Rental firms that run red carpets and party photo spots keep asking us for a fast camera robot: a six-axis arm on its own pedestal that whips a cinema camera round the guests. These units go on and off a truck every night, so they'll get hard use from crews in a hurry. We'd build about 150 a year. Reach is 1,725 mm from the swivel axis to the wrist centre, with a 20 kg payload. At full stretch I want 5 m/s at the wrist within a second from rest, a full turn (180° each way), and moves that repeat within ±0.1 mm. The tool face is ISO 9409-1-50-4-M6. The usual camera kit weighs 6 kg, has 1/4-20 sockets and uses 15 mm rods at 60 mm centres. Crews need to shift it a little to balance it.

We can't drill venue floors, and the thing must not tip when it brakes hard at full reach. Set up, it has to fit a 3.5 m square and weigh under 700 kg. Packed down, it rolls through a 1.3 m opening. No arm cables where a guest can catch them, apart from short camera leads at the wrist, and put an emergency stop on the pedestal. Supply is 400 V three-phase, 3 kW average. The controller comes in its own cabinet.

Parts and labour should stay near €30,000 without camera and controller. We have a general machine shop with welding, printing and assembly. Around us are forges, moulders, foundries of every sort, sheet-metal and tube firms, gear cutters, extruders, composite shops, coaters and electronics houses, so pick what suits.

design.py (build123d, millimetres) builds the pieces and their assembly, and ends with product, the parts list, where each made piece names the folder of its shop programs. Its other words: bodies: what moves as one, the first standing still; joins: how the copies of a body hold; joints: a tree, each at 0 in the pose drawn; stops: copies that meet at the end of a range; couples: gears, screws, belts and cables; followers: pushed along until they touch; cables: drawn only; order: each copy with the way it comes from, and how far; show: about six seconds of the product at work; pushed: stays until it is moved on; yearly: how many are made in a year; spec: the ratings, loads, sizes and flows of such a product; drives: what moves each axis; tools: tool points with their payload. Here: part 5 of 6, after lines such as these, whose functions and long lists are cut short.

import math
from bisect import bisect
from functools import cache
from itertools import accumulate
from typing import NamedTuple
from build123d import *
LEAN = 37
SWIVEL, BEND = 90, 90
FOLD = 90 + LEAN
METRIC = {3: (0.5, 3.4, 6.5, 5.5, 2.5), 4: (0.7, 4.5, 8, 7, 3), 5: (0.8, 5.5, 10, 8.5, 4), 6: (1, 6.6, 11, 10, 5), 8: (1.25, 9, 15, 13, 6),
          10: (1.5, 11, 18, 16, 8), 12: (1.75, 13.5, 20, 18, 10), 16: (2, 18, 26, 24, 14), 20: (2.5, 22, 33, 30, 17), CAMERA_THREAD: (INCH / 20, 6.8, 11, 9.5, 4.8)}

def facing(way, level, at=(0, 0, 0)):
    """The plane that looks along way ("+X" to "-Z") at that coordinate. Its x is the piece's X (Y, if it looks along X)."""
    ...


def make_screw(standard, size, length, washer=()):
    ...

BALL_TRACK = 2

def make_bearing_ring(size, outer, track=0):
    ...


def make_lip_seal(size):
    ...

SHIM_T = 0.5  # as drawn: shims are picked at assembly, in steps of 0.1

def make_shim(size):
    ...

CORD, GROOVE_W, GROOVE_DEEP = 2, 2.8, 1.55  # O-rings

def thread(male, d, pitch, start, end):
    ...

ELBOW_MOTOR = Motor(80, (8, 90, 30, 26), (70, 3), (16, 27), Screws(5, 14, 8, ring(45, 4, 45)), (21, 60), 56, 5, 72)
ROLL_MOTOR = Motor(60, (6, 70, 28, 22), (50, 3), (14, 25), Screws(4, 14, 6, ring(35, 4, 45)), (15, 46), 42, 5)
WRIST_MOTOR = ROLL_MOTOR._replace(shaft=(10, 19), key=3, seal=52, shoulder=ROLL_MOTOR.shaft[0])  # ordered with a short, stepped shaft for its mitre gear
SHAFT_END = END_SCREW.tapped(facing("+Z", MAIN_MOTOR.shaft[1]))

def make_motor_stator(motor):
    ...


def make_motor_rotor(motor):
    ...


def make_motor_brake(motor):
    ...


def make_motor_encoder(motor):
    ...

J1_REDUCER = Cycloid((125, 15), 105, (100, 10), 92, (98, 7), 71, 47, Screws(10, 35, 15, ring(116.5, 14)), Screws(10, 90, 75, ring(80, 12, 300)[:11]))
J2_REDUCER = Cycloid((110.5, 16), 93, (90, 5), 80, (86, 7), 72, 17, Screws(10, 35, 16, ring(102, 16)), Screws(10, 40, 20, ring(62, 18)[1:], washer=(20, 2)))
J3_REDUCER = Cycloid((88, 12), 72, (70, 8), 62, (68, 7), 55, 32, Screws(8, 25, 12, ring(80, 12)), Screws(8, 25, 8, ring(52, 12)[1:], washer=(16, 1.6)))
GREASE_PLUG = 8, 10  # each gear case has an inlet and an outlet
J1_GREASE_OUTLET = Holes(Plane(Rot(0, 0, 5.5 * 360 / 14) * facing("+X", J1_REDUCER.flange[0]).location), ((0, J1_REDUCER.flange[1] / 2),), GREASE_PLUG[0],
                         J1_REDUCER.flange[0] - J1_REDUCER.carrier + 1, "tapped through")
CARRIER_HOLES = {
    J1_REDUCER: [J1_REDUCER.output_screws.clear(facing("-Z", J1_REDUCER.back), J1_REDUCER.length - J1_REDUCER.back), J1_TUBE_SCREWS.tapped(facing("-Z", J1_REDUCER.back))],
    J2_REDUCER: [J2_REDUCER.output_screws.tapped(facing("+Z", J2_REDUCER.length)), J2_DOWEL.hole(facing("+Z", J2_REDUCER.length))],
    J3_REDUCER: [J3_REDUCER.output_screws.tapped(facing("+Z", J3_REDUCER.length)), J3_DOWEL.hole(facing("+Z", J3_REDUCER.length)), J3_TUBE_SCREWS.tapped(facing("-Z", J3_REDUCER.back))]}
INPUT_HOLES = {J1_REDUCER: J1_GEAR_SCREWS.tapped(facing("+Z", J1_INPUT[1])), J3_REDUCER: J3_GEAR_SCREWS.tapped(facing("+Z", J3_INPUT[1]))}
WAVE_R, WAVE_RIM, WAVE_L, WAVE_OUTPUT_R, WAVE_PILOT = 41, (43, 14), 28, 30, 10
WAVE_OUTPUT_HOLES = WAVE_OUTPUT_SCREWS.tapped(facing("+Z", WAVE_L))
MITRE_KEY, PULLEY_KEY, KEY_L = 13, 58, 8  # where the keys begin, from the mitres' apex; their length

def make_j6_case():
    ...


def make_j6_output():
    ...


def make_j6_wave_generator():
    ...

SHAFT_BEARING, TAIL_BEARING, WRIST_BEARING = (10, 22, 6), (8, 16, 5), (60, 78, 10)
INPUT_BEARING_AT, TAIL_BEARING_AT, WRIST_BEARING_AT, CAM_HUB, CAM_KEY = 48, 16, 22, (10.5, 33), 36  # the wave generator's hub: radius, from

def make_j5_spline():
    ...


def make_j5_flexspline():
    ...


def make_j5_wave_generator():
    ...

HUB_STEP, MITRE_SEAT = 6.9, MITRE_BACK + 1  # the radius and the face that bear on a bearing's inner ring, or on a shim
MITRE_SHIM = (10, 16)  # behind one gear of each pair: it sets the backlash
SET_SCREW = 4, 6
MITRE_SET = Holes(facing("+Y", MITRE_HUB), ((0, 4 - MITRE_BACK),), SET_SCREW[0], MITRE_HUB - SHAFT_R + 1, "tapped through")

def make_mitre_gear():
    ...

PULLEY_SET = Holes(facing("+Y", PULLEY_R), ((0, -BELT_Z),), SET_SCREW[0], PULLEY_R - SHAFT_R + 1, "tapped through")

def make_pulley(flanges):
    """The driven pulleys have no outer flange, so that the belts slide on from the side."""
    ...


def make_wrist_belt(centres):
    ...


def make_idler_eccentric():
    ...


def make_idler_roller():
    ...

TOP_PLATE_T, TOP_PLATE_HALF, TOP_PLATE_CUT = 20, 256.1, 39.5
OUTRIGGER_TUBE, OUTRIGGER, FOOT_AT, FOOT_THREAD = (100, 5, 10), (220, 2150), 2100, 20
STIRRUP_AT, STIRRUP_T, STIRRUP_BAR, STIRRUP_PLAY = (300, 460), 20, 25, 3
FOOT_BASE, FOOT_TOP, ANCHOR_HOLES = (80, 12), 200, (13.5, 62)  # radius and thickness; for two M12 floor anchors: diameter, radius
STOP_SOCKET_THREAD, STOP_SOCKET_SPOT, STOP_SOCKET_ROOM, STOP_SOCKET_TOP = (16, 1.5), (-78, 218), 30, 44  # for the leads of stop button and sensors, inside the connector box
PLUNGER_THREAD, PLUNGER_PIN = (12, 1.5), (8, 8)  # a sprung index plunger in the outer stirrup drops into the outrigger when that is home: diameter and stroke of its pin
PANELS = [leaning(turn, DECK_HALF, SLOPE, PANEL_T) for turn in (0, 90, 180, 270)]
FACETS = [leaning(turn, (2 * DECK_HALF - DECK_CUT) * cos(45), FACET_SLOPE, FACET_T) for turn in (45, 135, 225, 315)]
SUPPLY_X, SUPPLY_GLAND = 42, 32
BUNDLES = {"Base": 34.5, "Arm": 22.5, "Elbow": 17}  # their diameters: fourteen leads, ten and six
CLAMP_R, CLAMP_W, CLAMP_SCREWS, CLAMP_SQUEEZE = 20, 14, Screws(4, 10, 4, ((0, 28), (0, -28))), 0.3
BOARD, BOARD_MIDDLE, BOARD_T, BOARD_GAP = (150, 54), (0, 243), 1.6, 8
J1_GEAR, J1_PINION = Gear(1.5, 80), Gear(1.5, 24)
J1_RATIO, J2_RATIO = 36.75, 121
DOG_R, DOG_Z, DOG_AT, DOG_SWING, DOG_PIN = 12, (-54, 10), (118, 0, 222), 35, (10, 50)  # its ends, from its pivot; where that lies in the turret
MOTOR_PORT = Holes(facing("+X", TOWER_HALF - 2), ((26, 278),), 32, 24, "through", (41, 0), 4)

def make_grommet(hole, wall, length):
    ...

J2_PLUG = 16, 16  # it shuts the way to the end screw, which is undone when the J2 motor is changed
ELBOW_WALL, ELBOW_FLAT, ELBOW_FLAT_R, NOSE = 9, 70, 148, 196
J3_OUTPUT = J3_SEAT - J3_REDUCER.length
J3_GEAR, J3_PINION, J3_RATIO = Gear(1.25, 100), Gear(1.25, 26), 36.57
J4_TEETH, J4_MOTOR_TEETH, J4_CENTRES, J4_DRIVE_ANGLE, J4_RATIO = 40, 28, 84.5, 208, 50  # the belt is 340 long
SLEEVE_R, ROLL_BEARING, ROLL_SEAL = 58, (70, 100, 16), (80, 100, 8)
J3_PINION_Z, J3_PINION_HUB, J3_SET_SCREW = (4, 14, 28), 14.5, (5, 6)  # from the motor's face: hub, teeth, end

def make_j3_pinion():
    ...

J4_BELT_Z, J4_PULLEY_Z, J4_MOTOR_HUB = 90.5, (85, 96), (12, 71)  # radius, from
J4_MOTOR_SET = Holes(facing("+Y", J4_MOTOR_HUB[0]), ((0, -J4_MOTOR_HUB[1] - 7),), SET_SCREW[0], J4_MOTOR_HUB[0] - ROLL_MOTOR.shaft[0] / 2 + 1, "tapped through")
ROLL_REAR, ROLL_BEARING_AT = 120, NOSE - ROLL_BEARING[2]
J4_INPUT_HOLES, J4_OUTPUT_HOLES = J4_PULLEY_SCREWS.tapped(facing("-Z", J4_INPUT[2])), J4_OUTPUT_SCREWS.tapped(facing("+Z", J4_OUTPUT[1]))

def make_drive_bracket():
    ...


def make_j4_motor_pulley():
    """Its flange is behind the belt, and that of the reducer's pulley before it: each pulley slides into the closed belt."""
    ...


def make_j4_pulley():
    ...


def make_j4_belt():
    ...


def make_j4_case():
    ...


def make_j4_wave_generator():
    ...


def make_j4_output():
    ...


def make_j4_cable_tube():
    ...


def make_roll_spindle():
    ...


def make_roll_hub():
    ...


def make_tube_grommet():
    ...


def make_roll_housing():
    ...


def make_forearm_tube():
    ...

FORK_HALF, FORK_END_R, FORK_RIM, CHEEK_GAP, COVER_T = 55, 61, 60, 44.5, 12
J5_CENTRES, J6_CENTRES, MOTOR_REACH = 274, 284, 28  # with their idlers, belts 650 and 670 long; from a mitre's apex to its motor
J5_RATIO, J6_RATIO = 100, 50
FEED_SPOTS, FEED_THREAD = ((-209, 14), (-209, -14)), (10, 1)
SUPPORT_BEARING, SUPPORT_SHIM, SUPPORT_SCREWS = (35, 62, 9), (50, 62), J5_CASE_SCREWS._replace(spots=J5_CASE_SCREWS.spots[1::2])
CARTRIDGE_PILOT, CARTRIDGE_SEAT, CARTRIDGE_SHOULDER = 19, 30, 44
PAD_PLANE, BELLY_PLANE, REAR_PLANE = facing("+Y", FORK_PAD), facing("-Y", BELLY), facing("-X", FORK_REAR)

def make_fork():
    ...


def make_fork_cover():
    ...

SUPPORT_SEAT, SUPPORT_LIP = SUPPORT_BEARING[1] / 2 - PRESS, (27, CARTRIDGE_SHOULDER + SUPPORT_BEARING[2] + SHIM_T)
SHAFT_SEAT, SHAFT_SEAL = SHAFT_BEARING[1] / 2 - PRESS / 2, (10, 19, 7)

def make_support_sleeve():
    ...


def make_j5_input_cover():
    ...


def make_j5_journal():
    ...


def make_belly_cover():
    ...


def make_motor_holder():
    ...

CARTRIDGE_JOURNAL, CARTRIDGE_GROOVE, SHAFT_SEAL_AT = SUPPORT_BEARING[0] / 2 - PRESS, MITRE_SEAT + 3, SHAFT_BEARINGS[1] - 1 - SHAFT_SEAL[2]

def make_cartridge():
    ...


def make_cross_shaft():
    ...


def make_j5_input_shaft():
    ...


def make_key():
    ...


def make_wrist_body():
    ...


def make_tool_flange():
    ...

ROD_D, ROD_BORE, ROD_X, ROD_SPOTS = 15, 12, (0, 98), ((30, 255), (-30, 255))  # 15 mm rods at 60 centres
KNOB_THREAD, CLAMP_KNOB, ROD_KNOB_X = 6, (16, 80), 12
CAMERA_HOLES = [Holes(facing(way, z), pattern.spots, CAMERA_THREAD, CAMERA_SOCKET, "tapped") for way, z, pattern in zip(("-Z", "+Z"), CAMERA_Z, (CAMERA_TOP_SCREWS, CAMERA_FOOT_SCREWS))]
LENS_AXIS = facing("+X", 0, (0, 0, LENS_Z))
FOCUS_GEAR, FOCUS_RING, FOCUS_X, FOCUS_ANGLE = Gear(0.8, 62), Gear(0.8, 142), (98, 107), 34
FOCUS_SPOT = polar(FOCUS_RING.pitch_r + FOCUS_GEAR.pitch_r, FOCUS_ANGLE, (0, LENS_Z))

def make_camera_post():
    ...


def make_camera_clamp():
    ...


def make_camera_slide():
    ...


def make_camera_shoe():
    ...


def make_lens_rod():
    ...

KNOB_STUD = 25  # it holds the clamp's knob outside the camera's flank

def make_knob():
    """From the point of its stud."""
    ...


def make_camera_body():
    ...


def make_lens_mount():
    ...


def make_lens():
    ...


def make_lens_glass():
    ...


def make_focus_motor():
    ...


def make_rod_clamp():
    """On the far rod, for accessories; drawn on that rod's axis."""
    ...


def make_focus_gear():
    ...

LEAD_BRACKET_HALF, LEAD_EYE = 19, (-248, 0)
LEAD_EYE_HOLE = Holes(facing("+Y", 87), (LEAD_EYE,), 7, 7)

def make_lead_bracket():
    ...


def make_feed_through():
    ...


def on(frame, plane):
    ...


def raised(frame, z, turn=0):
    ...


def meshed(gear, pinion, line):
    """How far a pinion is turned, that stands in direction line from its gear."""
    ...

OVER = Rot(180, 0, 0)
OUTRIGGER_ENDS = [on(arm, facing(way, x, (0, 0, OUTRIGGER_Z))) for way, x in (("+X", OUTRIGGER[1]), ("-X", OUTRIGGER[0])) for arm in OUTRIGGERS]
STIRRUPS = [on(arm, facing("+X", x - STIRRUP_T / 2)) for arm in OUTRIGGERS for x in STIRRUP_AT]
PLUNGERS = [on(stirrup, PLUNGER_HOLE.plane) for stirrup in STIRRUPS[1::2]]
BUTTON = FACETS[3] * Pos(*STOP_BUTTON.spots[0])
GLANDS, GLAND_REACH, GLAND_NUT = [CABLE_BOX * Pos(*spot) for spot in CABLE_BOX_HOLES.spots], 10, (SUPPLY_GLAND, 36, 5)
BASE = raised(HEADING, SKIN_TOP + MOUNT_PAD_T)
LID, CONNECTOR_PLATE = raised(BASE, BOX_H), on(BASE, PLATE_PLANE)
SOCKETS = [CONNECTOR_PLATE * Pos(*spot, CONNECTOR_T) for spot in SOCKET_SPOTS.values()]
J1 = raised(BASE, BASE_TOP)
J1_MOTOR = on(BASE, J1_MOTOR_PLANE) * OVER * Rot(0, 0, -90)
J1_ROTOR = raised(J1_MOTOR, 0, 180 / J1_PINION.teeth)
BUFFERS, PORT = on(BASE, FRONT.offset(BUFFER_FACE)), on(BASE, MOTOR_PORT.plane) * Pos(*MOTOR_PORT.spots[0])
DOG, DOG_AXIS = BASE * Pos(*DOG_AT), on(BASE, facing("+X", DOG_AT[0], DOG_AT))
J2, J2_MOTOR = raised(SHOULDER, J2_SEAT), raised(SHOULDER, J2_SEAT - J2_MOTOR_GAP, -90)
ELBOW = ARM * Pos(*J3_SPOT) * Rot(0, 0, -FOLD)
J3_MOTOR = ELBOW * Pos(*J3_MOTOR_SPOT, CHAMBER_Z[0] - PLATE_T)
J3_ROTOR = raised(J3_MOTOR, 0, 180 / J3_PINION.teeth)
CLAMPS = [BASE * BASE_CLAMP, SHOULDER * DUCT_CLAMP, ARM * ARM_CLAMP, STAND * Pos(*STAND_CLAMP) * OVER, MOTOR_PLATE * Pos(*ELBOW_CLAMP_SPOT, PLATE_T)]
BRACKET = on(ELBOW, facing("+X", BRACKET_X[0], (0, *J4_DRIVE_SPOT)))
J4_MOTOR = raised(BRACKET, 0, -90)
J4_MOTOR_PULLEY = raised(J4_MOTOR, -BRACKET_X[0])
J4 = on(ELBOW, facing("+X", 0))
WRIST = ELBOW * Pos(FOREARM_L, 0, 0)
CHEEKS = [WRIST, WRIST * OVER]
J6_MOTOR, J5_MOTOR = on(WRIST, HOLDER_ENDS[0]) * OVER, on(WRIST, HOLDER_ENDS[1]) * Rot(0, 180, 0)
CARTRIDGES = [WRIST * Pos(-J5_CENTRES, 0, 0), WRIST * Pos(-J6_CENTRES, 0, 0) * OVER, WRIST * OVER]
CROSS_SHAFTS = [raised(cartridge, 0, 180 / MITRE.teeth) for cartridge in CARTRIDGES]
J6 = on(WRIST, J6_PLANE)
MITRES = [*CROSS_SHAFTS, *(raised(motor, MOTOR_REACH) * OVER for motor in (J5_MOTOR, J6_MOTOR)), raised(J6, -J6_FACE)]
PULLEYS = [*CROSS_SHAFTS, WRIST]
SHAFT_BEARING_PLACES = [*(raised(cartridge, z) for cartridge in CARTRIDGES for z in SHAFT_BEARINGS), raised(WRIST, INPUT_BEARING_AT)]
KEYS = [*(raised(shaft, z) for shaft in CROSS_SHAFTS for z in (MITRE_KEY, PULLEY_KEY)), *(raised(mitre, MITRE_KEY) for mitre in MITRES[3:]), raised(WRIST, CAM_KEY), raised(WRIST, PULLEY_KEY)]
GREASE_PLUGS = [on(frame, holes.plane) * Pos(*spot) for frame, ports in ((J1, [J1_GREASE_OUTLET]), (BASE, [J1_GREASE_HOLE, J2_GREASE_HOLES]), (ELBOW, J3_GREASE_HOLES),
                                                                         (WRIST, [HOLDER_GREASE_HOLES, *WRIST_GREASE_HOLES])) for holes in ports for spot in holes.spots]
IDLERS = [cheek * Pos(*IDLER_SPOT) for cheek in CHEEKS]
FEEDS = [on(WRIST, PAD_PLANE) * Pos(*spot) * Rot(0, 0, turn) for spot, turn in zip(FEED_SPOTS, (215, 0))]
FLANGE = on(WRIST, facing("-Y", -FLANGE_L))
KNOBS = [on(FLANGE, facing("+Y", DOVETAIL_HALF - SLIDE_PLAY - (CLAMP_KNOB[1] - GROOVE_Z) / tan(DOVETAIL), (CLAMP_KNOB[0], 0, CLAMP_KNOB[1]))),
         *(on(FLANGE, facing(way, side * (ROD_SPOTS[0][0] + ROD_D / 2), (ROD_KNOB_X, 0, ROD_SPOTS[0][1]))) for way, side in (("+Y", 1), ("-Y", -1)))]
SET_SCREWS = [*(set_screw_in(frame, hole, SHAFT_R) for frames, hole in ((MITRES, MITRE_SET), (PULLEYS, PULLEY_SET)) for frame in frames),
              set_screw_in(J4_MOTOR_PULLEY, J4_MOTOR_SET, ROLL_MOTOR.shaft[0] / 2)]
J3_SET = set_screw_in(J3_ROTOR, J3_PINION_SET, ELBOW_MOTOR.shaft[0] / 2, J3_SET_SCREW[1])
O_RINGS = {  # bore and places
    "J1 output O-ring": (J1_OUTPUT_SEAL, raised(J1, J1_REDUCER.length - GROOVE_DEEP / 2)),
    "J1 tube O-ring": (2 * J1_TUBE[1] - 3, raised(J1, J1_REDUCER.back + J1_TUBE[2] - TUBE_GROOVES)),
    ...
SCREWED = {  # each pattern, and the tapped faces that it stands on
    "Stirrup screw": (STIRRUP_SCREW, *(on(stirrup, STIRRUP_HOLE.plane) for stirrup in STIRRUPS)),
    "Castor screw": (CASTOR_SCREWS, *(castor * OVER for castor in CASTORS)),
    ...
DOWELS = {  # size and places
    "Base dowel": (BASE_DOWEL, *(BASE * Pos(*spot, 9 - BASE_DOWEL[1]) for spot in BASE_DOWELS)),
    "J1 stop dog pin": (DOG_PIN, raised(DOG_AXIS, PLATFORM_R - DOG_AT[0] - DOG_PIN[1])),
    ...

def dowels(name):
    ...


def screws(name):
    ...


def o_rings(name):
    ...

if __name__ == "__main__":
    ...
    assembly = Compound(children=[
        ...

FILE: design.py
        J3_MOTOR * make_motor_encoder(ELBOW_MOTOR),  # J3 motor encoder-1
        J3_ROTOR * make_j3_pinion(),  # J3 pinion-1
        J3_SET * make_screw("ISO4026", *J3_SET_SCREW),  # J3 set screw, thread lock-1
        BRACKET * make_drive_bracket(),  # Drive bracket-1
        J4_MOTOR * make_motor_stator(ROLL_MOTOR),  # J4 motor stator-1
        J4_MOTOR * make_motor_rotor(ROLL_MOTOR),  # J4 motor rotor-1
        J4_MOTOR * make_motor_brake(ROLL_MOTOR),  # J4 motor brake-1
        J4_MOTOR * make_motor_encoder(ROLL_MOTOR),  # J4 motor encoder-1
        J4_MOTOR_PULLEY * make_j4_motor_pulley(),  # J4 motor pulley-1
        J4 * make_j4_belt(),  # J4 belt-1
        J4 * make_j4_pulley(),  # J4 pulley-1
        J4 * make_j4_case(),  # J4 reducer case-1
        J4 * make_j4_output(),  # J4 reducer output-1
        J4 * make_j4_wave_generator(),  # J4 wave generator-1
        J4 * make_roll_housing(),  # Roll housing-1
        raised(J4, ROLL_BEARING_AT) * make_bearing_ring(ROLL_BEARING, True, BALL_TRACK),  # Roll bearing outer ring-1
        raised(J4, ROLL_BEARING_AT) * make_bearing_ring(ROLL_BEARING, False, BALL_TRACK),  # Roll bearing inner ring-1
        raised(J4, NOSE + 1) * make_lip_seal(ROLL_SEAL),  # Roll seal-1
        J4 * make_roll_spindle(),  # Roll spindle-1
        J4 * make_roll_hub(),  # Roll hub-1
        J4 * make_j4_cable_tube(),  # J4 cable tube-1
        J4 * make_tube_grommet(),  # Forearm grommet-1
        J4 * make_forearm_tube(),  # Forearm tube-1
        WRIST * make_fork(),  # Fork-1
        *[raised(cheek, FORK_RIM) * make_fork_cover() for cheek in CHEEKS],  # Fork cover
        on(WRIST, BELLY_PLANE) * make_belly_cover(),  # Belly cover-1
        WRIST * make_lead_bracket(),  # Lead bracket-1
        on(WRIST, LEAD_EYE_HOLE.plane) * Pos(*LEAD_EYE) * make_grommet(LEAD_EYE_HOLE.d, 1.2, LEAD_EYE_HOLE.depth),  # Lead grommet-1
        *[place * make_feed_through() for place in FEEDS],  # Feed-through
        WRIST * make_motor_holder(),  # Motor holder-1
        J5_MOTOR * make_motor_stator(WRIST_MOTOR),  # J5 motor stator-1
        J5_MOTOR * make_motor_rotor(WRIST_MOTOR),  # J5 motor rotor-1
        J5_MOTOR * make_motor_brake(WRIST_MOTOR),  # J5 motor brake-1
        J5_MOTOR * make_motor_encoder(WRIST_MOTOR),  # J5 motor encoder-1
        J6_MOTOR * make_motor_stator(WRIST_MOTOR),  # J6 motor stator-1
        J6_MOTOR * make_motor_rotor(WRIST_MOTOR),  # J6 motor rotor-1
        J6_MOTOR * make_motor_brake(WRIST_MOTOR),  # J6 motor brake-1
        J6_MOTOR * make_motor_encoder(WRIST_MOTOR),  # J6 motor encoder-1
        *[place * make_cartridge() for place in CARTRIDGES],  # Bearing cartridge
        *[place * make_bearing_ring(SHAFT_BEARING, True) for place in SHAFT_BEARING_PLACES],  # Shaft bearing outer ring
        *[place * make_bearing_ring(SHAFT_BEARING, False) for place in SHAFT_BEARING_PLACES],  # Shaft bearing inner ring
        *[raised(place, SHAFT_SEAL_AT) * make_lip_seal(SHAFT_SEAL) for place in CARTRIDGES],  # Shaft seal
        *[place * make_cross_shaft() for place in CROSS_SHAFTS],  # Cross shaft
        *[place * make_mitre_gear() for place in MITRES],  # Mitre gear
        *[raised(place, MITRE_SEAT) * make_shim(MITRE_SHIM) for place in MITRES[3:]],  # Mitre shim
        *[place * make_key() for place in KEYS],  # Shaft key
        *[place * make_pulley(2) for place in PULLEYS[:2]],  # Pulley
        *[place * make_pulley(1) for place in PULLEYS[2:]],  # Wrist pulley
        *[place * make_screw("ISO4026", *SET_SCREW) for place in SET_SCREWS],  # Set screw, thread lock
        CHEEKS[0] * make_wrist_belt(J5_CENTRES),  # J5 belt-1
        CHEEKS[1] * make_wrist_belt(J6_CENTRES),  # J6 belt-1
        *[place * make_idler_eccentric() for place in IDLERS],  # Idler eccentric
        *[place * make_idler_roller() for place in IDLERS],  # Idler roller
        WRIST * make_j5_input_cover(),  # J5 input cover-1
        WRIST * make_j5_journal(),  # J5 journal-1
        WRIST * make_j5_input_shaft(),  # J5 input shaft-1
        raised(WRIST, TAIL_BEARING_AT) * make_bearing_ring(TAIL_BEARING, True, BALL_TRACK / 2),  # Tail bearing outer ring-1
        raised(WRIST, TAIL_BEARING_AT) * make_bearing_ring(TAIL_BEARING, False, BALL_TRACK / 2),  # Tail bearing inner ring-1
        raised(WRIST, WRIST_BEARING_AT) * make_bearing_ring(WRIST_BEARING, True, BALL_TRACK),  # Wrist bearing outer ring-1
        raised(WRIST, WRIST_BEARING_AT) * make_bearing_ring(WRIST_BEARING, False, BALL_TRACK),  # Wrist bearing inner ring-1
        WRIST * make_j5_spline(),  # J5 circular spline-1
        WRIST * make_j5_flexspline(),  # J5 flexspline-1
        WRIST * make_j5_wave_generator(),  # J5 wave generator-1
        CHEEKS[1] * make_support_sleeve(),  # Support sleeve-1
        raised(CHEEKS[1], CARTRIDGE_SHOULDER) * make_bearing_ring(SUPPORT_BEARING, True, BALL_TRACK),  # Support bearing outer ring-1
        raised(CHEEKS[1], CARTRIDGE_SHOULDER) * make_bearing_ring(SUPPORT_BEARING, False, BALL_TRACK),  # Support bearing inner ring-1
        raised(CHEEKS[1], SUPPORT_LIP[1] - SHIM_T) * make_shim(SUPPORT_SHIM),  # Support shim-1
        WRIST * make_wrist_body(),  # Wrist body-1
        J6 * make_j6_case(),  # J6 reducer case-1
        J6 * make_j6_output(),  # J6 reducer output-1
        J6 * make_j6_wave_generator(),  # J6 wave generator-1
        FLANGE * make_tool_flange(),  # Tool flange-1
        FLANGE * make_camera_post(),  # Camera post-1
        FLANGE * make_camera_clamp(),  # Camera clamp-1
        FLANGE * make_camera_slide(),  # Camera slide-1
        FLANGE * make_camera_body(),  # Camera body-1
        FLANGE * make_lens_mount(),  # Lens mount-1
        on(FLANGE, LENS_AXIS) * make_lens(),  # Lens barrel-1
        FLANGE * make_lens_glass(),  # Lens glass-1
        FLANGE * make_camera_shoe(),  # Camera shoe-1
        *[on(FLANGE, facing("+X", ROD_X[0])) * Pos(*spot) * make_lens_rod() for spot in ROD_SPOTS],  # Lens rod
        *[place * make_knob() for place in KNOBS],  # Knob
        FLANGE * make_focus_motor(),  # Focus motor-1
        FLANGE * Pos(0, *ROD_SPOTS[1]) * make_rod_clamp(),  # Rod clamp-1
        on(FLANGE, facing("+X", FOCUS_X[0])) * Pos(*FOCUS_SPOT) * Rot(0, 0, meshed(FOCUS_RING, FOCUS_GEAR, FOCUS_ANGLE)) * make_focus_gear(),  # Focus gear-1
        *o_rings("J1 output O-ring"),  # J1 output O-ring
        *o_rings("J1 tube O-ring"),  # J1 tube O-ring
        *o_rings("J1 spigot O-ring"),  # J1 spigot O-ring
        *o_rings("Main motor O-ring"),  # Main motor O-ring
        *o_rings("J2 case O-ring"),  # J2 case O-ring
        *o_rings("J2 output O-ring"),  # J2 output O-ring
        *o_rings("J3 output O-ring"),  # J3 output O-ring
        *o_rings("J3 tube O-ring"),  # J3 tube O-ring
        *o_rings("J3 spigot O-ring"),  # J3 spigot O-ring
        *o_rings("J3 motor O-ring"),  # J3 motor O-ring
        *o_rings("Wrist motor O-ring"),  # Wrist motor O-ring
        *o_rings("Cartridge O-ring"),  # Cartridge O-ring
        *o_rings("J6 case O-ring"),  # J6 case O-ring
        *dowels("Base dowel"),  # Base dowel
        *dowels("J1 stop dog pin"),  # J1 stop dog pin
        *dowels("J1 stop dowel"),  # J1 stop dowel
        *dowels("J2 dowel"),  # J2 dowel
        *dowels("Duct dowel"),  # Duct dowel
        *dowels("J3 stop pin"),  # J3 stop pin
        *dowels("J3 dowel"),  # J3 dowel
        *dowels("Stop block dowel"),  # Stop block dowel
        *dowels("Plate dowel"),  # Plate dowel
        *dowels("J5 dowel"),  # J5 dowel
        *dowels("Flange pin"),  # Flange pin
        *dowels("Post dowel"),  # Post dowel
        *screws("Stirrup screw"),  # Stirrup screw
        *screws("Castor screw"),  # Castor screw
        *screws("Sensor screw"),  # Sensor screw
        *screws("Deck screw"),  # Deck screw
        *screws("Panel screw"),  # Panel screw
        *screws("Rail screw"),  # Rail screw
        *screws("Door screw"),  # Door screw
        *screws("Earth screw"),  # Earth screw
        *screws("Base bolt"),  # Base bolt
        *screws("Lid screw"),  # Lid screw
        *screws("Cable guard screw"),  # Cable guard screw
        *screws("Spacer screw"),  # Spacer screw
        *screws("Board screw"),  # Board screw
        *screws("Connector plate screw"),  # Connector plate screw
        *screws("Socket screw"),  # Socket screw
        *screws("J1 case screw"),  # J1 case screw
        *screws("J1 stop screw"),  # J1 stop screw
        *screws("J1 output screw"),  # J1 output screw
        *screws("J1 gear screw, thread lock"),  # J1 gear screw, thread lock
        *screws("J1 tube screw"),  # J1 tube screw
        *screws("Main motor screw"),  # Main motor screw
        *screws("Shaft end screw, thread lock"),  # Shaft end screw, thread lock
        *screws("J2 case screw"),  # J2 case screw
        *screws("J2 output screw"),  # J2 output screw
        *screws("Buffer screw"),  # Buffer screw
        *screws("Duct screw"),  # Duct screw
        *screws("Kidney screw"),  # Kidney screw
        *screws("Clamp screw"),  # Clamp screw
        *screws("Access screw, thread lock"),  # Access screw, thread lock
        *screws("Cap screw"),  # Cap screw
        *screws("J3 case screw"),  # J3 case screw
        *screws("J3 output screw"),  # J3 output screw
        *screws("J3 gear screw, thread lock"),  # J3 gear screw, thread lock
        *screws("J3 tube screw"),  # J3 tube screw
        *screws("J3 motor screw"),  # J3 motor screw
        *screws("Motor plate screw"),  # Motor plate screw
        *screws("Coupling bracket screw"),  # Coupling bracket screw
        *screws("Coupling screw"),  # Coupling screw
        *screws("Stop block screw"),  # Stop block screw
        *screws("Elbow cover screw"),  # Elbow cover screw
        *screws("Bracket screw"),  # Bracket screw
        *screws("Small motor screw"),  # Small motor screw
        *screws("J4 pulley screw, thread lock"),  # J4 pulley screw, thread lock
        *screws("J4 case screw"),  # J4 case screw
        *screws("J4 output screw, thread lock"),  # J4 output screw, thread lock
        *screws("Roll hub screw, thread lock"),  # Roll hub screw, thread lock
        *screws("Roll housing screw"),  # Roll housing screw
        *screws("Spindle screw"),  # Spindle screw
        *screws("Fork screw"),  # Fork screw
        *screws("Holder screw"),  # Holder screw
        *screws("Lead bracket screw"),  # Lead bracket screw
        *screws("Cartridge screw"),  # Cartridge screw
        *screws("J5 case screw"),  # J5 case screw
        *screws("J5 spline screw, thread lock"),  # J5 spline screw, thread lock
        *screws("J5 output screw, thread lock"),  # J5 output screw, thread lock
        *screws("Support screw"),  # Support screw
        *screws("Idler screw, thread lock"),  # Idler screw, thread lock
        *screws("J6 case screw"),  # J6 case screw
        *screws("J6 output screw, thread lock"),  # J6 output screw, thread lock
        *screws("Fork cover screw"),  # Fork cover screw
        *screws("Belly screw, thread lock"),  # Belly screw, thread lock
        *screws("Post screw"),  # Post screw
        *screws("Post end screw, thread lock"),  # Post end screw, thread lock
        *screws("Slide stop screw, thread lock"),  # Slide stop screw, thread lock
        *screws("Slide lock screw"),  # Slide lock screw
        *screws("Camera top screw, thread lock"),  # Camera top screw, thread lock
        *screws("Camera foot screw"),  # Camera foot screw
    ])


# ---------------------------------------------------------------- the product
def copies(name, *numbers):
    return [f"{name}-{k}" for k in numbers]


def named(*names):
    """Copies by name: all screws of a pattern, those on one of its faces as (name, face), or a piece's first copy."""
    out = []
    for name in names:
        name, faces = (name[0], name[1:]) if isinstance(name, tuple) else (name, None)
        if name in SCREWED:
            count = len(SCREWED[name][0].spots)
            out += [f"{name}-{face * count + k + 1}" for face in faces or range(len(SCREWED[name]) - 1) for k in range(count)]
        else:
            out.append(name if name[-1].isdigit() else f"{name}-1")
    return out


def motor_case(name, k=1):
    return [f"{name} {part}-{k}" for part in ("stator", "brake", "encoder")]


def motor(name, k=1):
    return [*motor_case(name, k), f"{name} rotor-{k}"]


def point(frame, *at):
    return [round(v, 3) for v in (frame * Pos(*at)).position]


def way(frame, *along):
    return [round(v, 5) for v in ((frame * Pos(*(along or (0, 0, 1)))).position - frame.position).normalized()]


def made(material, finish, *names):
    return {name: {"folder": name.lower().replace(" ", "_"), "material": material, "finish": finish} for name in names}


def bought(name, material, finish, grams, threads=()):
    return {"bought": name, "material": material, "finish": finish, "grams": grams, **({"threads": threads} if threads else {})}


def tapped_in(*features):
    return [t for holes in features if holes.kind.startswith("tapped") for t in holes.threads()]


def motor_pieces(name, rating, grams, *features):
    unit = f"AC servomotor 400 V {rating}, thermistor as thermal protector, and 17-bit absolute encoder 5 V"
    return {f"{name} stator": bought(unit, "steel", BLACK, 0.64 * grams), f"{name} rotor": bought(unit, "steel", "steel", 0.15 * grams, tapped_in(*features)),
            f"{name} brake": bought(unit, "steel", BLACK, 0.18 * grams), f"{name} encoder": bought(unit, "PBT-GF30", "black plastic", 0.03 * grams)}


def cycloid_pieces(name, rating, unit, grams, *ports):
    return {f"{name} case": bought(rating, "steel", BLACK, grams[0], tapped_in(*ports)), f"{name} carrier": bought(rating, "steel", "blackened steel", grams[1], tapped_in(*CARRIER_HOLES[unit])),
            f"{name} input": bought(rating, "steel", "steel", grams[2], tapped_in(INPUT_HOLES[unit]) if unit in INPUT_HOLES else ())}


def wave_pieces(name, rating, grams, output=(), generator=()):
    return {f"{name} reducer case": bought(rating, "steel", "blackened steel", grams[0]), f"{name} reducer output": bought(rating, "steel", "steel", grams[1], tapped_in(*output)),
            f"{name} wave generator": bought(rating, "steel", "steel", grams[2], tapped_in(*generator))}


def screw_piece(pattern, finish):
    if pattern.name.startswith("ISO"):
        return {"bought": pattern.name, "finish": finish}
    grams = round(STEEL_DENSITY * make_screw(pattern.standard, pattern.size, pattern.shank, pattern.washer).volume, 1)
    return bought(pattern.name, "steel", finish, grams, thread(True, pattern.size, METRIC[pattern.size][0], (0, 0, 0), (0, 0, -pattern.shank)))


def bearing_pieces(name, size, grams):
    return {f"{name} {side} ring": bought(size, "steel", "steel", share * grams) for side, share in (("outer", 0.65), ("inner", 0.35))}


BLACK, CAMERA_BLACK, STEEL_DENSITY = "#1d1e26 paint", "black paint", 0.00785
STEEL, PLAIN_STEEL, SHAFT_STEEL, GROUND_STEEL, GEAR_STEEL = "mild steel S235", "steel C45", "alloy steel 42CrMo4", "hardened shaft steel", "case-hardening steel 16MnCr5"

ALUMINIUM, CAST_ALUMINIUM, GREY_IRON, DUCTILE_IRON, RUBBER = "aluminium 6061-T6", "aluminium A356", "cast iron", "ductile iron", "rubber NBR"
CAMERA_KIT, FOCUS_DRIVE = "cinema camera 14 V 60 W with PL mount and prime lens", "follow-focus motor 14 V with 0.8 module gear and 15 mm rod clamp"
CONNECTORS = {"Power": ("heavy-duty connector size 24 B with six modules: two 3-pole 690 V 40 A, two 6-pole 500 V 16 A, one 12-pole 250 V 10 A, one blank; housing and coded hood", 330, 400),
              "Signal": ("heavy-duty connector size 10 B with three modules: 25-pole 50 V 4 A, 12-pole 250 V 10 A, coaxial; housing and coded hood", 190, 240)}
CASTOR, STOP, IDLER = "swivel castor 125 with a brake on wheel and swivel, 300 kg", "emergency stop button 22 mm, 2 NC, 24 V", "eccentric belt tensioner 32 x 10.5 with a sealed ball bearing"
PLUNGER, WRIST_CONNECTOR = "index plunger M12 x 1.5, pin 8, with its spring", "keyed hybrid connector with snap-in crimp contacts and latch: 12 poles 500 V 10 A, 16 poles 50 V 7 A, one coaxial"
J5_SET = "strain wave reducer as a component set of three loose parts, cup type, size 20, 100:1, 52 N m rated, 107 N m peak"
BRIGHT = ["Deck screw", "Cable guard screw", "Panel screw", "Rail screw", "Door screw", "Lid screw", "Kidney screw", "Access screw, thread lock", "Cap screw"]
PIECES = {
    **made(STEEL, BLACK, "Floor plate", "Leg", "Top plate", "Outrigger", "Deck", "Corner facet", "Button facet", "Front panel", "Rear panel", "Side panel", "Door", "Cable box", "Cable guard", "Box lid", "Connector plate",
           "Panel strip", "Door strip", "Stirrup", "Slide pad", "Mounting pad", "J1 stop block"),
    **made(STEEL, "zinc steel", "Cable rail", "Foot sleeve", "Coupling bracket"),
    **made(GREY_IRON, BLACK, "Base"),
    **made(DUCTILE_IRON, BLACK, "Turret"),
    **made(CAST_ALUMINIUM, BLACK, "Cable duct", "Kidney cover", "Lower arm", "Elbow housing", "Elbow cover", "Fork", "Wrist body"),
    **made(ALUMINIUM, BLACK, "Access plate", "Elbow cap", "Roll housing", "Forearm tube", "Fork cover", "Belly cover"),
    **made(ALUMINIUM, "aluminium", "J1 cable tube", "J3 cable tube", "J4 cable tube", "Motor plate", "Drive bracket", "Motor holder", "Bearing cartridge", "Support sleeve", "J5 input cover"),
    **made(ALUMINIUM, CAMERA_BLACK, "Lead bracket", "Camera post", "Camera clamp", "Camera slide", "Camera shoe"),
    **made(ALUMINIUM, "black anodised aluminium", "Lens rod"),
    **made(GEAR_STEEL, "steel", "J1 centre gear", "J1 pinion", "J3 centre gear", "J3 pinion"),
    **made(SHAFT_STEEL, "blackened steel", "Roll spindle", "Tool flange", "J1 stop dog"),
    **made(PLAIN_STEEL, "blackened steel", "J3 stop block", "Roll hub", "J5 journal"),
    **made(SHAFT_STEEL, "steel", "J5 input shaft"),
    **made(GROUND_STEEL, "steel", "Cross shaft"),
    **made("PA12", "black plastic", "Harness clamp"),
    **made(RUBBER, "black rubber", "Forearm grommet", "J1 stop buffer"),
    **made(RUBBER, "white plastic", "J3 stop buffer"),
    **made("FR4", "green", "Battery board"),
    **motor_pieces("Main motor", "3.7 kW 11.9 N m, 3000 rpm rated, 5000 rpm top, shaft with a lip seal, with 24 V brake 16 N m", 12000, SHAFT_END),
    **motor_pieces("J3 motor", "1 kW 3.18 N m, shaft with a lip seal, with 24 V brake 4 N m", 3600),
    **motor_pieces("J4 motor", "400 W 1.27 N m with 24 V brake 1.5 N m", 1600),
    **motor_pieces("J5 motor", "400 W 1.27 N m, short shaft with a lip seal, with 24 V brake 1.5 N m", 1600),
    **motor_pieces("J6 motor", "400 W 1.27 N m, short shaft with a lip seal, with 24 V brake 1.5 N m", 1600),
    **cycloid_pieces("J1 reducer", "hollow cycloidal reducer 120C, 36.75:1, 1176 N m, with angular contact main bearings", J1_REDUCER, (7000, 12300, 1700), J1_GREASE_OUTLET),
    **cycloid_pieces("J2 reducer", "cycloidal reducer 125N, 121:1, 1225 N m, with angular contact main bearings", J2_REDUCER, (4400, 9100, 400)),
    **cycloid_pieces("J3 reducer", "hollow cycloidal reducer 35C, 36.57:1, 343 N m, with angular contact main bearings", J3_REDUCER, (2700, 5100, 700)),
    **wave_pieces("J4", "hollow strain wave reducer size 25, 50:1, 51 N m rated, 127 N m peak, sealed, with crossed roller bearing", (950, 800, 350), [J4_OUTPUT_HOLES], [J4_INPUT_HOLES]),
    **{f"J5 {part}": bought(J5_SET, "steel", "steel", grams) for part, grams in (("circular spline", 110), ("flexspline", 40), ("wave generator", 130))},
    **wave_pieces("J6", "strain wave reducer, cup type, size 20, 50:1, 33 N m rated, 73 N m peak, sealed, with crossed roller bearing and input shaft", (780, 310, 190), [WAVE_OUTPUT_HOLES]),
    **bearing_pieces("Pinion bearing", "ball bearing 6908, 40 x 62 x 12", 112),
    **bearing_pieces("Roll bearing", "ball bearing 6914-2RS, 70 x 100 x 16", 340),
    **bearing_pieces("Support bearing", "ball bearing 16007-2RS, 35 x 62 x 9", 110),
    **bearing_pieces("Wrist bearing", "ball bearing 6812-2RS, 60 x 78 x 10", 104),
    **bearing_pieces("Shaft bearing", "ball bearing 6900-2RS, 10 x 22 x 6", 10),
    **bearing_pieces("Tail bearing", "ball bearing 688-2RS, 8 x 16 x 5", 4),
    **{name: bought(f"shim ring DIN 988 {size[0]} x {size[1]}, 0.1 to 1 thick", "steel", "steel", grams) for name, size, grams in (("Mitre shim", MITRE_SHIM, 0.5), ("Support shim", SUPPORT_SHIM, 4))},
    "Shaft seal": bought("lip seal 10 x 19 x 7", "rubber NBR", "black rubber", 3),
    "Duct seal": bought("lip seal 130 x 150 x 10", "rubber NBR", "black rubber", 70),
    "Roll seal": bought("lip seal 80 x 100 x 8", "rubber NBR", "black rubber", 35),
    "Mitre gear": bought("mitre gear module 1.25, 20 teeth, hardened, bore 10 with keyway", "steel", "steel", 40, tapped_in(MITRE_SET)),
    "Pulley": bought("toothed pulley 5M, 20 teeth, two flanges, bore 10 with keyway", "steel", "blackened steel", 58, tapped_in(PULLEY_SET)),
    "Wrist pulley": bought("toothed pulley 5M, 20 teeth, one flange, bore 10 with keyway", "steel", "blackened steel", 56, tapped_in(PULLEY_SET)),
    "Shaft key": bought(f"parallel key DIN 6885 A {WRIST_MOTOR.key} x {WRIST_MOTOR.key} x {KEY_L}", "steel", "steel", 0.5),
    "Idler eccentric": bought(IDLER, "steel", "steel", 45),
    "Idler roller": bought(IDLER, "steel", "steel", 30),
    "J4 motor pulley": bought("toothed pulley 5M, 28 teeth, one flange, bore 14 with keyway", "aluminium", "aluminium", 55, tapped_in(J4_MOTOR_SET)),
    "J4 pulley": bought("toothed pulley 5M, 40 teeth, one flange, bore 28, with six bolt holes", "aluminium", "aluminium", 50),
    "J4 belt": bought("toothed belt 340-5M-9", "rubber CR", "black rubber", 12),
    "J5 belt": bought("toothed belt 650-5M-9", "rubber CR", "black rubber", 23),
    "J6 belt": bought("toothed belt 670-5M-9", "rubber CR", "black rubber", 24),
    "J2 stop buffer": bought("urethane buffer 36 x 28, with a steel sleeve for its M10 screw", "TPU", "#e6dcc0 plastic", 28),
    "Grommet": bought(f"cable grommet {MOTOR_PORT.d}", "rubber EPDM", "black rubber", 5),
    **{f"{place} clamp insert": bought(f"slit rubber clamp insert {2 * CLAMP_R} for a bundle of {d}", "rubber EPDM", "black rubber", grams) for (place, d), grams in zip(BUNDLES.items(), (7, 15, 18))},
    "Tube cap": bought("domed ribbed plug for box tube 100 x 5", "HDPE", "black plastic", 90),
    "Earth lug": bought("ring terminal M6 for 4 mm2", "copper", "copper", 2),
    "Lead grommet": bought("cable grommet 7", "rubber EPDM", "black rubber", 0.3),
    **{f"{kind} {half}": bought(unit, "aluminium", finish, mass) for kind, (unit, *grams) in CONNECTORS.items() for half, finish, mass in zip(("socket", "plug"), ("grey paint", "aluminium"), grams)},
    **{f"Wrist {half}": bought(WRIST_CONNECTOR, "PBT-GF30", "black plastic", 30) for half in ("socket", "plug")},
    "Stop lead socket": bought("bulkhead coupling M16 x 1.5, 8-pole, with its keyed plug", "brass", "nickel", 55, thread(True, *STOP_SOCKET_THREAD, (0, 0, 0), (0, 0, -TOP_PLATE_T))),
    "Outrigger sensor": bought("inductive safety sensor 24 V, 40 x 40 x 66, range 25, two channels, for wiring in series", "PBT-GF30", "black plastic", 160),
    "Index plunger": bought(PLUNGER, "steel", "zinc steel", 26, thread(True, *PLUNGER_THREAD, (0, 0, 0), (0, 0, 1 - STIRRUP_BAR))),
    "Index plunger pin": bought(PLUNGER, "steel", "black plastic", 26),
    "Supply gland": bought("cable gland M32 x 1.5", "brass", "nickel", 90, thread(True, SUPPLY_GLAND, 1.5, (0, 0, 0), (0, 0, -GLAND_REACH))),
    "Gland nut": bought("lock nut M32 x 1.5", "brass", "nickel", 15, thread(False, SUPPLY_GLAND, 1.5, (0, 0, 0), (0, 0, GLAND_NUT[2]))),
    "Feed-through": bought("angled bulkhead socket M10 x 1 for a camera lead", "brass", "brass", 22, thread(True, *FEED_THREAD, (0, 0, 0), (0, 0, -12))),
    "Board spacer": bought("hexagon spacer M3 x 8", "brass", "brass", 1.2, thread(False, 3, 0.5, (0, 0, 0), (0, 0, BOARD_GAP))),
    "Levelling foot": bought("levelling foot M20 x 180, base 160 with a non-slip pad (friction 0.8) and two anchor holes", "steel", "zinc steel", 2400, thread(True, FOOT_THREAD, 2.5, (0, 0, 22), (0, 0, FOOT_TOP))),
    "Castor fork": bought(CASTOR, "steel", "zinc steel", 900),
    "Castor wheel": bought(CASTOR, "PA6", "grey plastic", 420),
    "Stop button": bought(STOP, "PA6", "black plastic", 15, thread(True, 22, 1, (0, 0, 0), (0, 0, -16))),
    "Stop button head": bought(STOP, "PA6", "#c0281e plastic", 25),
    "Stop button contacts": bought(STOP, "PA6", "black plastic", 45, thread(False, 22, 1, (0, 0, 0), (0, 0, -15))),
    "Camera body": bought(CAMERA_KIT, "aluminium", BLACK, 2100, tapped_in(*CAMERA_HOLES)),
    "Lens mount": bought(CAMERA_KIT, "aluminium", "aluminium", 280),
    "Lens barrel": bought(CAMERA_KIT, "aluminium", BLACK, 1250),
    "Lens glass": bought(CAMERA_KIT, "glass", "clear", 30),
    "Focus motor": bought(FOCUS_DRIVE, "aluminium", CAMERA_BLACK, 195),
    "Focus gear": bought(FOCUS_DRIVE, "aluminium", "aluminium", 25),
    "Rod clamp": bought("accessory clamp for a 15 mm rod, with a wing screw", "aluminium", CAMERA_BLACK, 40),
    "Knob": bought("star knob 28 with M6 x 25 stud", "steel", "aluminium", 24, thread(True, KNOB_THREAD, 1, (0, 0, 0), (0, 0, KNOB_STUD))),
    "Foot nut": {"bought": f"ISO4032 M{FOOT_THREAD}"},
    **{name: {"bought": f"ISO4026 M{size}x{length}"} for name, (size, length) in (("Set screw, thread lock", SET_SCREW), ("J3 set screw, thread lock", J3_SET_SCREW), ("Grease plug", GREASE_PLUG), ("J2 plug", J2_PLUG))},
    **{name: {"bought": f"ISO2338 {d}x{length}"} for name, ((d, length), *_) in DOWELS.items()},
    **{name: {"bought": f"ORING {bore}x{CORD}"} for name, (bore, *_) in O_RINGS.items()},
    **{name: screw_piece(pattern, "zinc steel" if name in BRIGHT else "blackened steel") for name, (pattern, *_) in SCREWED.items()},
}


PULLEY_NAMES = [*copies("Pulley", 1, 2), *copies("Wrist pulley", 1, 2)]
INSERT_NAMES = ["Base clamp insert-1", *copies("Arm clamp insert", 1, 2, 3), "Elbow clamp insert-1"]


def cross_shaft(k):
    return [f"Cross shaft-{k}", f"Mitre gear-{k}", PULLEY_NAMES[k - 1], *copies("Set screw, thread lock", k, k + 6), *copies("Shaft key", 2 * k - 1, 2 * k), *copies("Shaft bearing inner ring", 2 * k - 1, 2 * k)]


def shimmed_mitre(k):
    return [f"Mitre gear-{k}", f"Set screw, thread lock-{k}", f"Mitre shim-{k - 3}", f"Shaft key-{k + 3}"]


def clamp(k):
    return named(f"Harness clamp-{k}", INSERT_NAMES[k - 1], ("Clamp screw", k - 1))


def cartridge(k):
    return named(f"Bearing cartridge-{k}", ("Cartridge screw", k - 1), f"Shaft seal-{k}", f"Cartridge O-ring-{k}", *copies("Shaft bearing outer ring", 2 * k - 1, 2 * k))


BODIES = {
    "pedestal": ["Base-1"],
    "turret": named("Turret", "Grommet", *copies("Grease plug", 2, 3, 4), "J1 spigot O-ring", "J1 reducer carrier", "J1 output screw", "J1 output O-ring", "J1 cable tube", "J1 tube screw", "J1 tube O-ring",
                    "J1 stop dog pin", "Pinion bearing outer ring", *motor_case("Main motor"), *motor_case("Main motor", 2), "Main motor screw", *copies("Main motor O-ring", 1, 2), "J2 reducer case",
                    "J2 case screw", "J2 case O-ring", *copies("J2 stop buffer", 1, 2), "Buffer screw", "Cable duct", "Duct screw", *copies("Duct dowel", 1, 2), "Kidney cover", "Kidney screw", *clamp(2)),
    "lower arm": named("Lower arm", "J2 reducer carrier", "J2 output screw", "J2 dowel", "J2 output O-ring", "Duct seal", "Access plate", "Access screw, thread lock", "Elbow cap", "Cap screw", "J3 stop pin",
                       "J2 plug", "J3 reducer case", "J3 case screw", *clamp(3)),
    "elbow": named("Elbow housing", "Elbow cover", "Elbow cover screw", "J3 reducer carrier", "J3 output screw", "J3 dowel", "J3 output O-ring", "J3 cable tube", "J3 tube screw", "J3 tube O-ring", "J3 stop block",
                   "Stop block screw", *copies("Stop block dowel", 1, 2), *copies("J3 stop buffer", 1, 2), "Motor plate", "Motor plate screw", *copies("Plate dowel", 1, 2), *clamp(4), *clamp(5),
                   "Coupling bracket", "Coupling bracket screw", "Wrist socket", "Wrist plug", "Coupling screw",
                   *motor_case("J3 motor"), "J3 motor screw", "J3 motor O-ring", "Drive bracket", "Bracket screw", *motor_case("J4 motor"), ("Small motor screw", 0), "J4 belt", "J4 reducer case",
                   "J4 case screw", "Roll housing", "Roll housing screw", "Roll bearing outer ring", "Roll seal", "J3 spigot O-ring", *copies("Grease plug", 5, 6)),
    "forearm": named("Roll spindle", "Roll hub", "Roll hub screw, thread lock", "J4 cable tube", "Forearm grommet",
                     "J4 reducer output", "J4 output screw, thread lock", "Roll bearing inner ring", "Forearm tube", "Spindle screw", "Fork",
                     "Fork screw", *copies("Fork cover", 1, 2), "Fork cover screw", "Belly cover", "Belly screw, thread lock", "Lead bracket", "Lead bracket screw", "Lead grommet", *copies("Feed-through", 1, 2),
                     "Motor holder", "Holder screw", *motor_case("J5 motor"), *motor_case("J6 motor"), ("Small motor screw", 1, 2), *cartridge(1), *cartridge(2), "J5 belt", "J6 belt",
                     *copies("Idler eccentric", 1, 2), *copies("Idler roller", 1, 2), "Idler screw, thread lock", "J5 case screw", "Support sleeve", "Support screw", "Support shim", "Support bearing outer ring",
                     "J5 input cover", "J5 circular spline", "J5 journal", "J5 spline screw, thread lock", "Shaft bearing outer ring-7", "Wrist bearing inner ring",
                     *copies("Wrist motor O-ring", 1, 2), *copies("Grease plug", 7, 8)),
    "wrist": named("Wrist body", "J5 flexspline", "J5 output screw, thread lock", *copies("J5 dowel", 1, 2), "Wrist bearing outer ring", "Tail bearing outer ring", *cartridge(3),
                   "Support bearing inner ring", "J6 reducer case", "J6 case screw", "J6 case O-ring", *copies("Grease plug", 9, 10)),
    "flange": named("Tool flange", "J6 reducer output", "J6 output screw, thread lock", "Flange pin", "Camera post", "Post screw", "Post dowel", "Camera clamp", "Post end screw, thread lock", "Camera slide",
                    "Slide stop screw, thread lock", "Slide lock screw", "Camera top screw, thread lock", "Camera body", "Lens mount", "Lens barrel", "Lens glass", "Camera shoe", "Camera foot screw", *copies("Lens rod", 1, 2),
                    *copies("Knob", 1, 2, 3), "Focus motor", "Focus gear", "Rod clamp"),
    "J1 stop dog": named("J1 stop dog"),
    "J1 input": named("J1 reducer input", "J1 centre gear", "J1 gear screw, thread lock"),
    "J1 rotor": named("Main motor rotor", "J1 pinion", "Pinion bearing inner ring", ("Shaft end screw, thread lock", 0)),
    "J2 rotor": named("Main motor rotor-2", "J2 reducer input", ("Shaft end screw, thread lock", 1)),
    "J3 input": named("J3 reducer input", "J3 centre gear", "J3 gear screw, thread lock"),
    "J3 rotor": named("J3 motor rotor", "J3 pinion", "J3 set screw, thread lock"),
    "J4 input": named("J4 wave generator", "J4 pulley", "J4 pulley screw, thread lock"),
    "J4 rotor": named("J4 motor rotor", "J4 motor pulley", "Set screw, thread lock-11"),
    "J5 input": named("J5 input shaft", "J5 wave generator", *copies("Shaft key", 10, 11), "Shaft bearing inner ring-7", "Tail bearing inner ring", "Wrist pulley-2", "Set screw, thread lock-10"),
    "J5 shaft": cross_shaft(1),
    "J5 rotor": named("J5 motor rotor", *shimmed_mitre(4)),
    "J6 input": named("J6 wave generator", *shimmed_mitre(6)),
    "wrist shaft": cross_shaft(3),
    "J6 shaft": cross_shaft(2),
    "J6 rotor": named("J6 motor rotor", *shimmed_mitre(5)),
}


def hinge(name, carrier, frame, moves=None, limits=None):
    return {"name": name, "type": "hinge", "on": carrier, "moves": moves or name, "at": point(frame, 0, 0, 0), "axis": way(frame), **({"range": limits} if limits else {})}


JOINTS = [
    hinge("J1", "pedestal", J1, "turret", [-180 - SWIVEL, 180 - SWIVEL]),
    hinge("J2", "turret", J2, "lower arm", [-155 - LEAN, 105 - LEAN]),
    hinge("J3", "lower arm", raised(ELBOW, J3_OUTPUT), "elbow", [FOLD - 163, FOLD + 150]),
    hinge("J4", "elbow", raised(J4, NOSE), "forearm", [-270, 270]),
    hinge("J5", "forearm", WRIST, "wrist", [BEND - 145, BEND + 145]),
    hinge("J6", "wrist", raised(J6, WAVE_L), "flange", [-360, 360]),
    hinge("J1 input", "turret", J1), hinge("J1 rotor", "turret", J1_ROTOR * OVER), hinge("J2 rotor", "turret", J2_MOTOR),
    hinge("J3 input", "elbow", raised(ELBOW, J3_OUTPUT)), hinge("J3 rotor", "elbow", J3_ROTOR), hinge("J4 input", "elbow", raised(J4, J4_BELT_Z)), hinge("J4 rotor", "elbow", J4_MOTOR),
    hinge("J5 input", "forearm", WRIST), hinge("J5 shaft", "forearm", MITRES[0]), hinge("J5 rotor", "forearm", MITRES[3]),
    hinge("J6 input", "wrist", MITRES[5]), hinge("wrist shaft", "wrist", MITRES[2]), hinge("J6 shaft", "forearm", MITRES[1]), hinge("J6 rotor", "forearm", MITRES[4]),
    hinge("J1 stop dog", "turret", DOG_AXIS, limits=[-DOG_SWING, DOG_SWING]),
]


def couple(follows, drive, ratio, *between, **more):
    return {"follows": follows, "drive": drive, "between": named(*between), **({"ratio": ratio} if ratio else {}), **more}


# The J1 and J3 motors ride on their reducers' carriers, so they see one turn less than the catalogue's ratio.
# Bending the wrist also turns the J6 belt, turn for turn, and the controller makes up for it; these couples leave that out
COUPLES = [
    couple("J1 input", "J1", J1_RATIO - 1, "J1 reducer input", "J1 reducer carrier", unit=True),
    couple("J1 rotor", "J1 input", -J1_GEAR.teeth / J1_PINION.teeth, "J1 pinion", "J1 centre gear"),
    couple("J2 rotor", "J2", J2_RATIO, "J2 reducer input", "J2 reducer carrier", unit=True),
    couple("J3 input", "J3", J3_RATIO - 1, "J3 reducer input", "J3 reducer carrier", unit=True),
    couple("J3 rotor", "J3 input", -J3_GEAR.teeth / J3_PINION.teeth, "J3 pinion", "J3 centre gear"),
    couple("J4 input", "J4", -J4_RATIO, "J4 wave generator", "J4 reducer output", unit=True),
    couple("J4 rotor", "J4 input", None, "J4 motor pulley", "J4 pulley", belt="J4 belt-1"),
    couple("J5 input", "J5", -J5_RATIO, "J5 wave generator", "J5 flexspline", unit=True),
    couple("J5 shaft", "J5 input", None, "Pulley-1", "Wrist pulley-2", belt="J5 belt-1"),
    couple("J5 rotor", "J5 shaft", -1, "Mitre gear-4", "Mitre gear-1"),
    couple("J6 input", "J6", -J6_RATIO, "J6 wave generator", "J6 reducer output", unit=True),
    couple("wrist shaft", "J6 input", -1, "Mitre gear-3", "Mitre gear-6"),
    couple("J6 shaft", "wrist shaft", None, "Pulley-2", "Wrist pulley-1", belt="J6 belt-1"),
    couple("J6 rotor", "J6 shaft", -1, "Mitre gear-5", "Mitre gear-2"),
]


def drive(joint, name, k, rated, peak, speed):
    return {"joint": joint, "by": [f"{name} stator-{k}", f"{name} rotor-{k}"], "rated": rated, "peak": peak, "speed": speed, "brake": True}


DRIVES = [drive("J1", "Main motor", 1, 980, 2450, 190), drive("J2", "Main motor", 2, 1200, 1610, 205), drive("J3", "J3 motor", 1, 343, 858, 210),
          drive("J4", "J4 motor", 1, 45, 97, 400), drive("J5", "J5 motor", 1, 45, 107, 360), {**drive("J6", "J6 motor", 1, 29, 73, 610), "with": "J5"}]

FACET_NAMES = [*copies("Corner facet", 1, 2, 3), "Button facet-1"]
STRIP_FACETS = [FACET_NAMES[k] for k in (1, 0, 3, 2)]
PRESSED_IN = {"Base dowel": "Top plate", "J1 stop dog pin": "Turret", "J2 dowel": "J2 reducer carrier", "Duct dowel": "Turret", "J3 stop pin": "Lower arm", "J3 dowel": "J3 reducer carrier",
              "Stop block dowel": "Elbow housing", "Plate dowel": "Elbow housing", "J5 dowel": "Wrist body", "J1 stop dowel": "J1 reducer case", "Flange pin": "Tool flange", "Post dowel": "Camera post"}
JOINS = [*([piece, plate, "weld"] for piece in (*copies("Leg", 1, 2, 3, 4), *FACET_NAMES) for plate in ("Floor plate-1", "Top plate-1")),
         *([f"Stirrup-{k + 1}", "Floor plate-1", "weld"] for k in range(len(STIRRUPS))), *([pad, "Top plate-1", "weld"] for pad in copies("Mounting pad", 1, 2, 3, 4)),
         *([f"Slide pad-{k + 1}", piece, "weld"] for k, piece in enumerate(4 * ["Floor plate-1"] + copies("Stirrup", 1, 3, 5, 7))),
         *([panel, facet, "weld"] for panel, facet in zip(named("Front panel", "Rear panel", "Rear panel", "Front panel"), FACET_NAMES)),
         *([f"Panel strip-{k + 1}", facet, "weld"] for k, facet in enumerate(STRIP_FACETS)), *([strip, "Front panel-1", "weld"] for strip in copies("Door strip", 1, 2)),
         *([f"Tube cap-{k + 1}", f"Outrigger-{k % 4 + 1}", "press"] for k in range(8)), ["Forearm grommet-1", "Forearm tube-1", "press"], ["Cable box-1", "Rear panel-1", "weld"], ["Grommet-1", "Turret-1", "press"],
         *([f"{dowel}-{k}", f"{piece}-1", "press"] for dowel, piece in PRESSED_IN.items() for k in range(1, len(DOWELS[dowel]))),
         *([insert, f"Harness clamp-{k + 1}", "clamp"] for k, insert in enumerate(INSERT_NAMES)), ["Pinion bearing inner ring-1", "J1 pinion-1", "press"],
         ["Duct seal-1", "Lower arm-1", "press"], *([pad, "J3 stop block-1", "glue"] for pad in copies("J3 stop buffer", 1, 2)), ["Roll seal-1", "Roll housing-1", "press"],
         ["Roll bearing inner ring-1", "Roll spindle-1", "press"], ["J4 cable tube-1", "Roll hub-1", "glue"], ["J1 stop buffer-1", "J1 stop block-1", "glue"],
         *([f"Shaft seal-{k}", f"Bearing cartridge-{k}", "press"] for k in (1, 2, 3)), ["Shaft bearing outer ring-7", "J5 input cover-1", "press"],
         *([f"{name} bearing outer ring-1", "Wrist body-1", "press"] for name in ("Wrist", "Tail")),
         *([f"Shaft bearing outer ring-{k + 1}", f"Bearing cartridge-{k // 2 + 1}", "press"] for k in range(6)), ["Support bearing outer ring-1", "Support sleeve-1", "press"],
         ["Lead grommet-1", "Lead bracket-1", "press"], ["Focus motor-1", "Lens rod-1", "clamp"], ["Rod clamp-1", "Lens rod-2", "clamp"]]


# ---------------------------------------------------------------- order of assembly
# The wrist's harness is threaded into the roll unit, plug by plug, before its grommet goes in; the arm's is drawn through the finished arm, before HARNESS_STEPS. The supply plugs go on just before the cable guard
# The joints of motor plate and circular spline, and the plugs, get liquid sealant, which isn't drawn
def first(*names):
    return {"put": named(*names)}


def put(frame, travel, *names):
    """From the side that the frame's z points to; from the other, if travel is negative."""
    return {"put": [name for each in names for name in ([each] if each[0] == "@" else named(each))], "from": way(frame, 0, 0, travel), "travel": abs(travel)}


def led(names, *moves):
    """By several straight moves, each given in a frame of its own, from its place outward."""
    return {"put": named(names) if isinstance(names, str) else names, "path": [[round(v * math.hypot(*move), 3) for v in way(frame, *move)] for frame, *move in moves]}


def screw(name, face=0, travel=0):
    pattern, *faces = SCREWED[name]
    return put(faces[face], travel or pattern.length + 10, (name, face))


def fit(frame, travel, name, pattern, face=0):
    return [put(frame, travel, *name) if isinstance(name, list) else put(frame, travel, name), screw(pattern, face)]


def group(name, *steps):
    return {"group": name, "steps": list(steps)}


def hub(frame, travel, name, set_screw):
    return [put(frame, travel, name), put(SET_SCREWS[set_screw - 1], 15, f"Set screw, thread lock-{set_screw}")]


def bearing(name, k=1):
    return f"{name} outer ring-{k}", f"{name} inner ring-{k}"


def cartridge_group(k):
    frame = CARTRIDGES[k - 1]
    return group(f"cartridge {k}", first(f"Bearing cartridge-{k}"), put(frame, -20, f"Cartridge O-ring-{k}"), put(frame, -20, *bearing("Shaft bearing", 2 * k - 1)), put(frame, 20, f"Shaft seal-{k}"),
                 put(frame, 20, *bearing("Shaft bearing", 2 * k)), put(frame, 60, f"Cross shaft-{k}"), put(on(CROSS_SHAFTS[k - 1], facing("+X", 0)), 40, *copies("Shaft key", 2 * k - 1, 2 * k)),
                 *hub(frame, -30, f"Mitre gear-{k}", k), *hub(frame, 30, PULLEY_NAMES[k - 1], k + 6))


def mitre_steps(k):
    frame = MITRES[k - 1]
    return [put(frame, -30, f"Mitre shim-{k - 3}"), put(on(frame, facing("+X", 0)), 50, f"Shaft key-{k + 3}"), *hub(frame, -30, f"Mitre gear-{k}", k)]


def harness_clamp(k, travel):
    frame = CLAMPS[k - 1]
    return [group(f"clamp {k}", first(f"Harness clamp-{k}"), put(frame, -50, INSERT_NAMES[k - 1])), put(frame, travel, f"@clamp {k}"), screw("Clamp screw", k - 1, travel)]


def grease_plugs(*numbers):
    return [put(GREASE_PLUGS[k - 1], 20, f"Grease plug-{k}") for k in numbers]


def reducer(name):
    return [f"{name} reducer {part}" for part in ("case", "carrier", "input")]


def wave(name):
    return [f"{name} reducer case", f"{name} reducer output", f"{name} wave generator"]


PEDESTAL_STEPS = [
    first("Floor plate"), put(BASE, -30, *copies("Stirrup", *range(1, len(STIRRUPS) + 1)), *copies("Slide pad", 1, 2, 3, 4)), *(put(OUTRIGGER_ENDS[k], 40, f"Slide pad-{k + 5}") for k in range(4)),
    put(BASE, 30, *copies("Leg", 1, 2, 3, 4)), put(BASE, 30, "Top plate"), put(BASE, 30, *copies("Mounting pad", 1, 2, 3, 4)),
    *(group(f"corner {k + 1}", first(facet), put(PANELS[1 + k // 2 * 2], -20, f"Panel strip-{k + 1}")) for k, facet in enumerate(STRIP_FACETS)),
    *(put(FACETS[FACET_NAMES.index(facet)], 80, f"@corner {k + 1}") for k, facet in enumerate(STRIP_FACETS)),
    group("front", first("Front panel"), put(PANELS[0], -20, *copies("Door strip", 1, 2))), put(PANELS[0], 60, "@front"), put(PANELS[2], 60, "Rear panel"),
    group("cable box", first("Cable box"), put(BASE, 30, *copies("Supply gland", 1, 2)), put(BASE, -220, *copies("Gland nut", 1, 2))), put(PANELS[2], 60, "@cable box"),
    *(step for k in range(4) for step in (
        group(f"stud {k + 1}", first(f"Levelling foot-{k + 1}"), put(BASE, 180, f"Foot nut-{k + 1}")),
        group(f"foot {k + 1}", first(f"Outrigger-{k + 1}"), put(OUTRIGGER_ENDS[k], 80, f"Foot sleeve-{k + 1}"), put(BASE, -180, f"@stud {k + 1}"), put(BASE, 60, f"Foot nut-{k + 5}"),
              *(put(OUTRIGGER_ENDS[end], 30, f"Tube cap-{end + 1}") for end in (k, k + 4))),
        *fit(BASE, -170, [f"Castor fork-{k + 1}", f"Castor wheel-{k + 1}"], "Castor screw", k), *fit(BASE, -170, f"Outrigger sensor-{k + 1}", "Sensor screw", k),
        put(OUTRIGGER_ENDS[k], 340, f"@foot {k + 1}"), put(PLUNGERS[k], 45, f"Index plunger-{k + 1}", f"Index plunger pin-{k + 1}"), screw("Stirrup screw", 2 * k), screw("Stirrup screw", 2 * k + 1))),
    put(BUTTON, 40, "Stop button", "Stop button head"), led("Stop button contacts", (BUTTON, 0, 0, -20), (BASE, 0, 200, 0), (BASE, -200, 0, 0)),
    put(BASE, 40, *copies("Base dowel", 1, 2)), *fit(BASE, 30, "Deck", "Deck screw"), put(BASE, 40, "Stop lead socket"), *fit(BASE, 30, "Earth lug", "Earth screw"),
    *(step for k in (0, 1) for step in (group(f"side {k + 1}", first(f"Side panel-{k + 1}"), *fit(PANELS[2 * k + 1], -20, f"Cable rail-{k + 1}", "Rail screw", k)),
                                        *fit(PANELS[2 * k + 1], 60, f"@side {k + 1}", "Panel screw", k))),
    *fit(PANELS[0], 30, "Door", "Door screw")]
SWIVEL_STEPS = [
    group("J1 tube", first("J1 cable tube"), put(J1, 130, "J1 spigot O-ring"), put(J1, 20, "J1 tube O-ring")),
    group("turret", first("Turret"), put(BASE, -60, "J1 stop dog"), put(DOG_AXIS, 60, "J1 stop dog pin")),
    group("swivel", first("Base"), *fit(J1, 80, reducer("J1"), "J1 case screw"), put(J1, 70, "J1 stop dowel"), *fit(J1, 70, "J1 stop block", "J1 stop screw"), put(J1, 70, "J1 stop buffer"),
          *fit(J1, 30, "J1 centre gear", "J1 gear screw, thread lock"), put(J1, 40, "J1 output O-ring"), put(J1, 80, "@turret"), screw("J1 output screw", 0, 240), put(J1, -270, "@J1 tube"), screw("J1 tube screw", 0, 150)),
    *fit(BASE, 60, "@swivel", "Base bolt"), put(PORT, 30, "Grommet"), *grease_plugs(1, 2, 3, 4),
    group("connectors", first("Connector plate"), *(put(SOCKETS[0], 40, f"{kind} socket", f"{kind} plug") for kind in CONNECTORS), screw("Socket screw")),
    *fit(CONNECTOR_PLATE, 40, "@connectors", "Connector plate screw"),
    group("J1 motor", first(*motor("Main motor")), put(J1_MOTOR, 70, "Main motor O-ring"), put(J1_MOTOR, 60, "J1 pinion"), screw("Shaft end screw, thread lock", 0, 100),
          put(J1_MOTOR, 50, *bearing("Pinion bearing"))),
    *fit(J1_MOTOR, -130, "@J1 motor", "Main motor screw")]
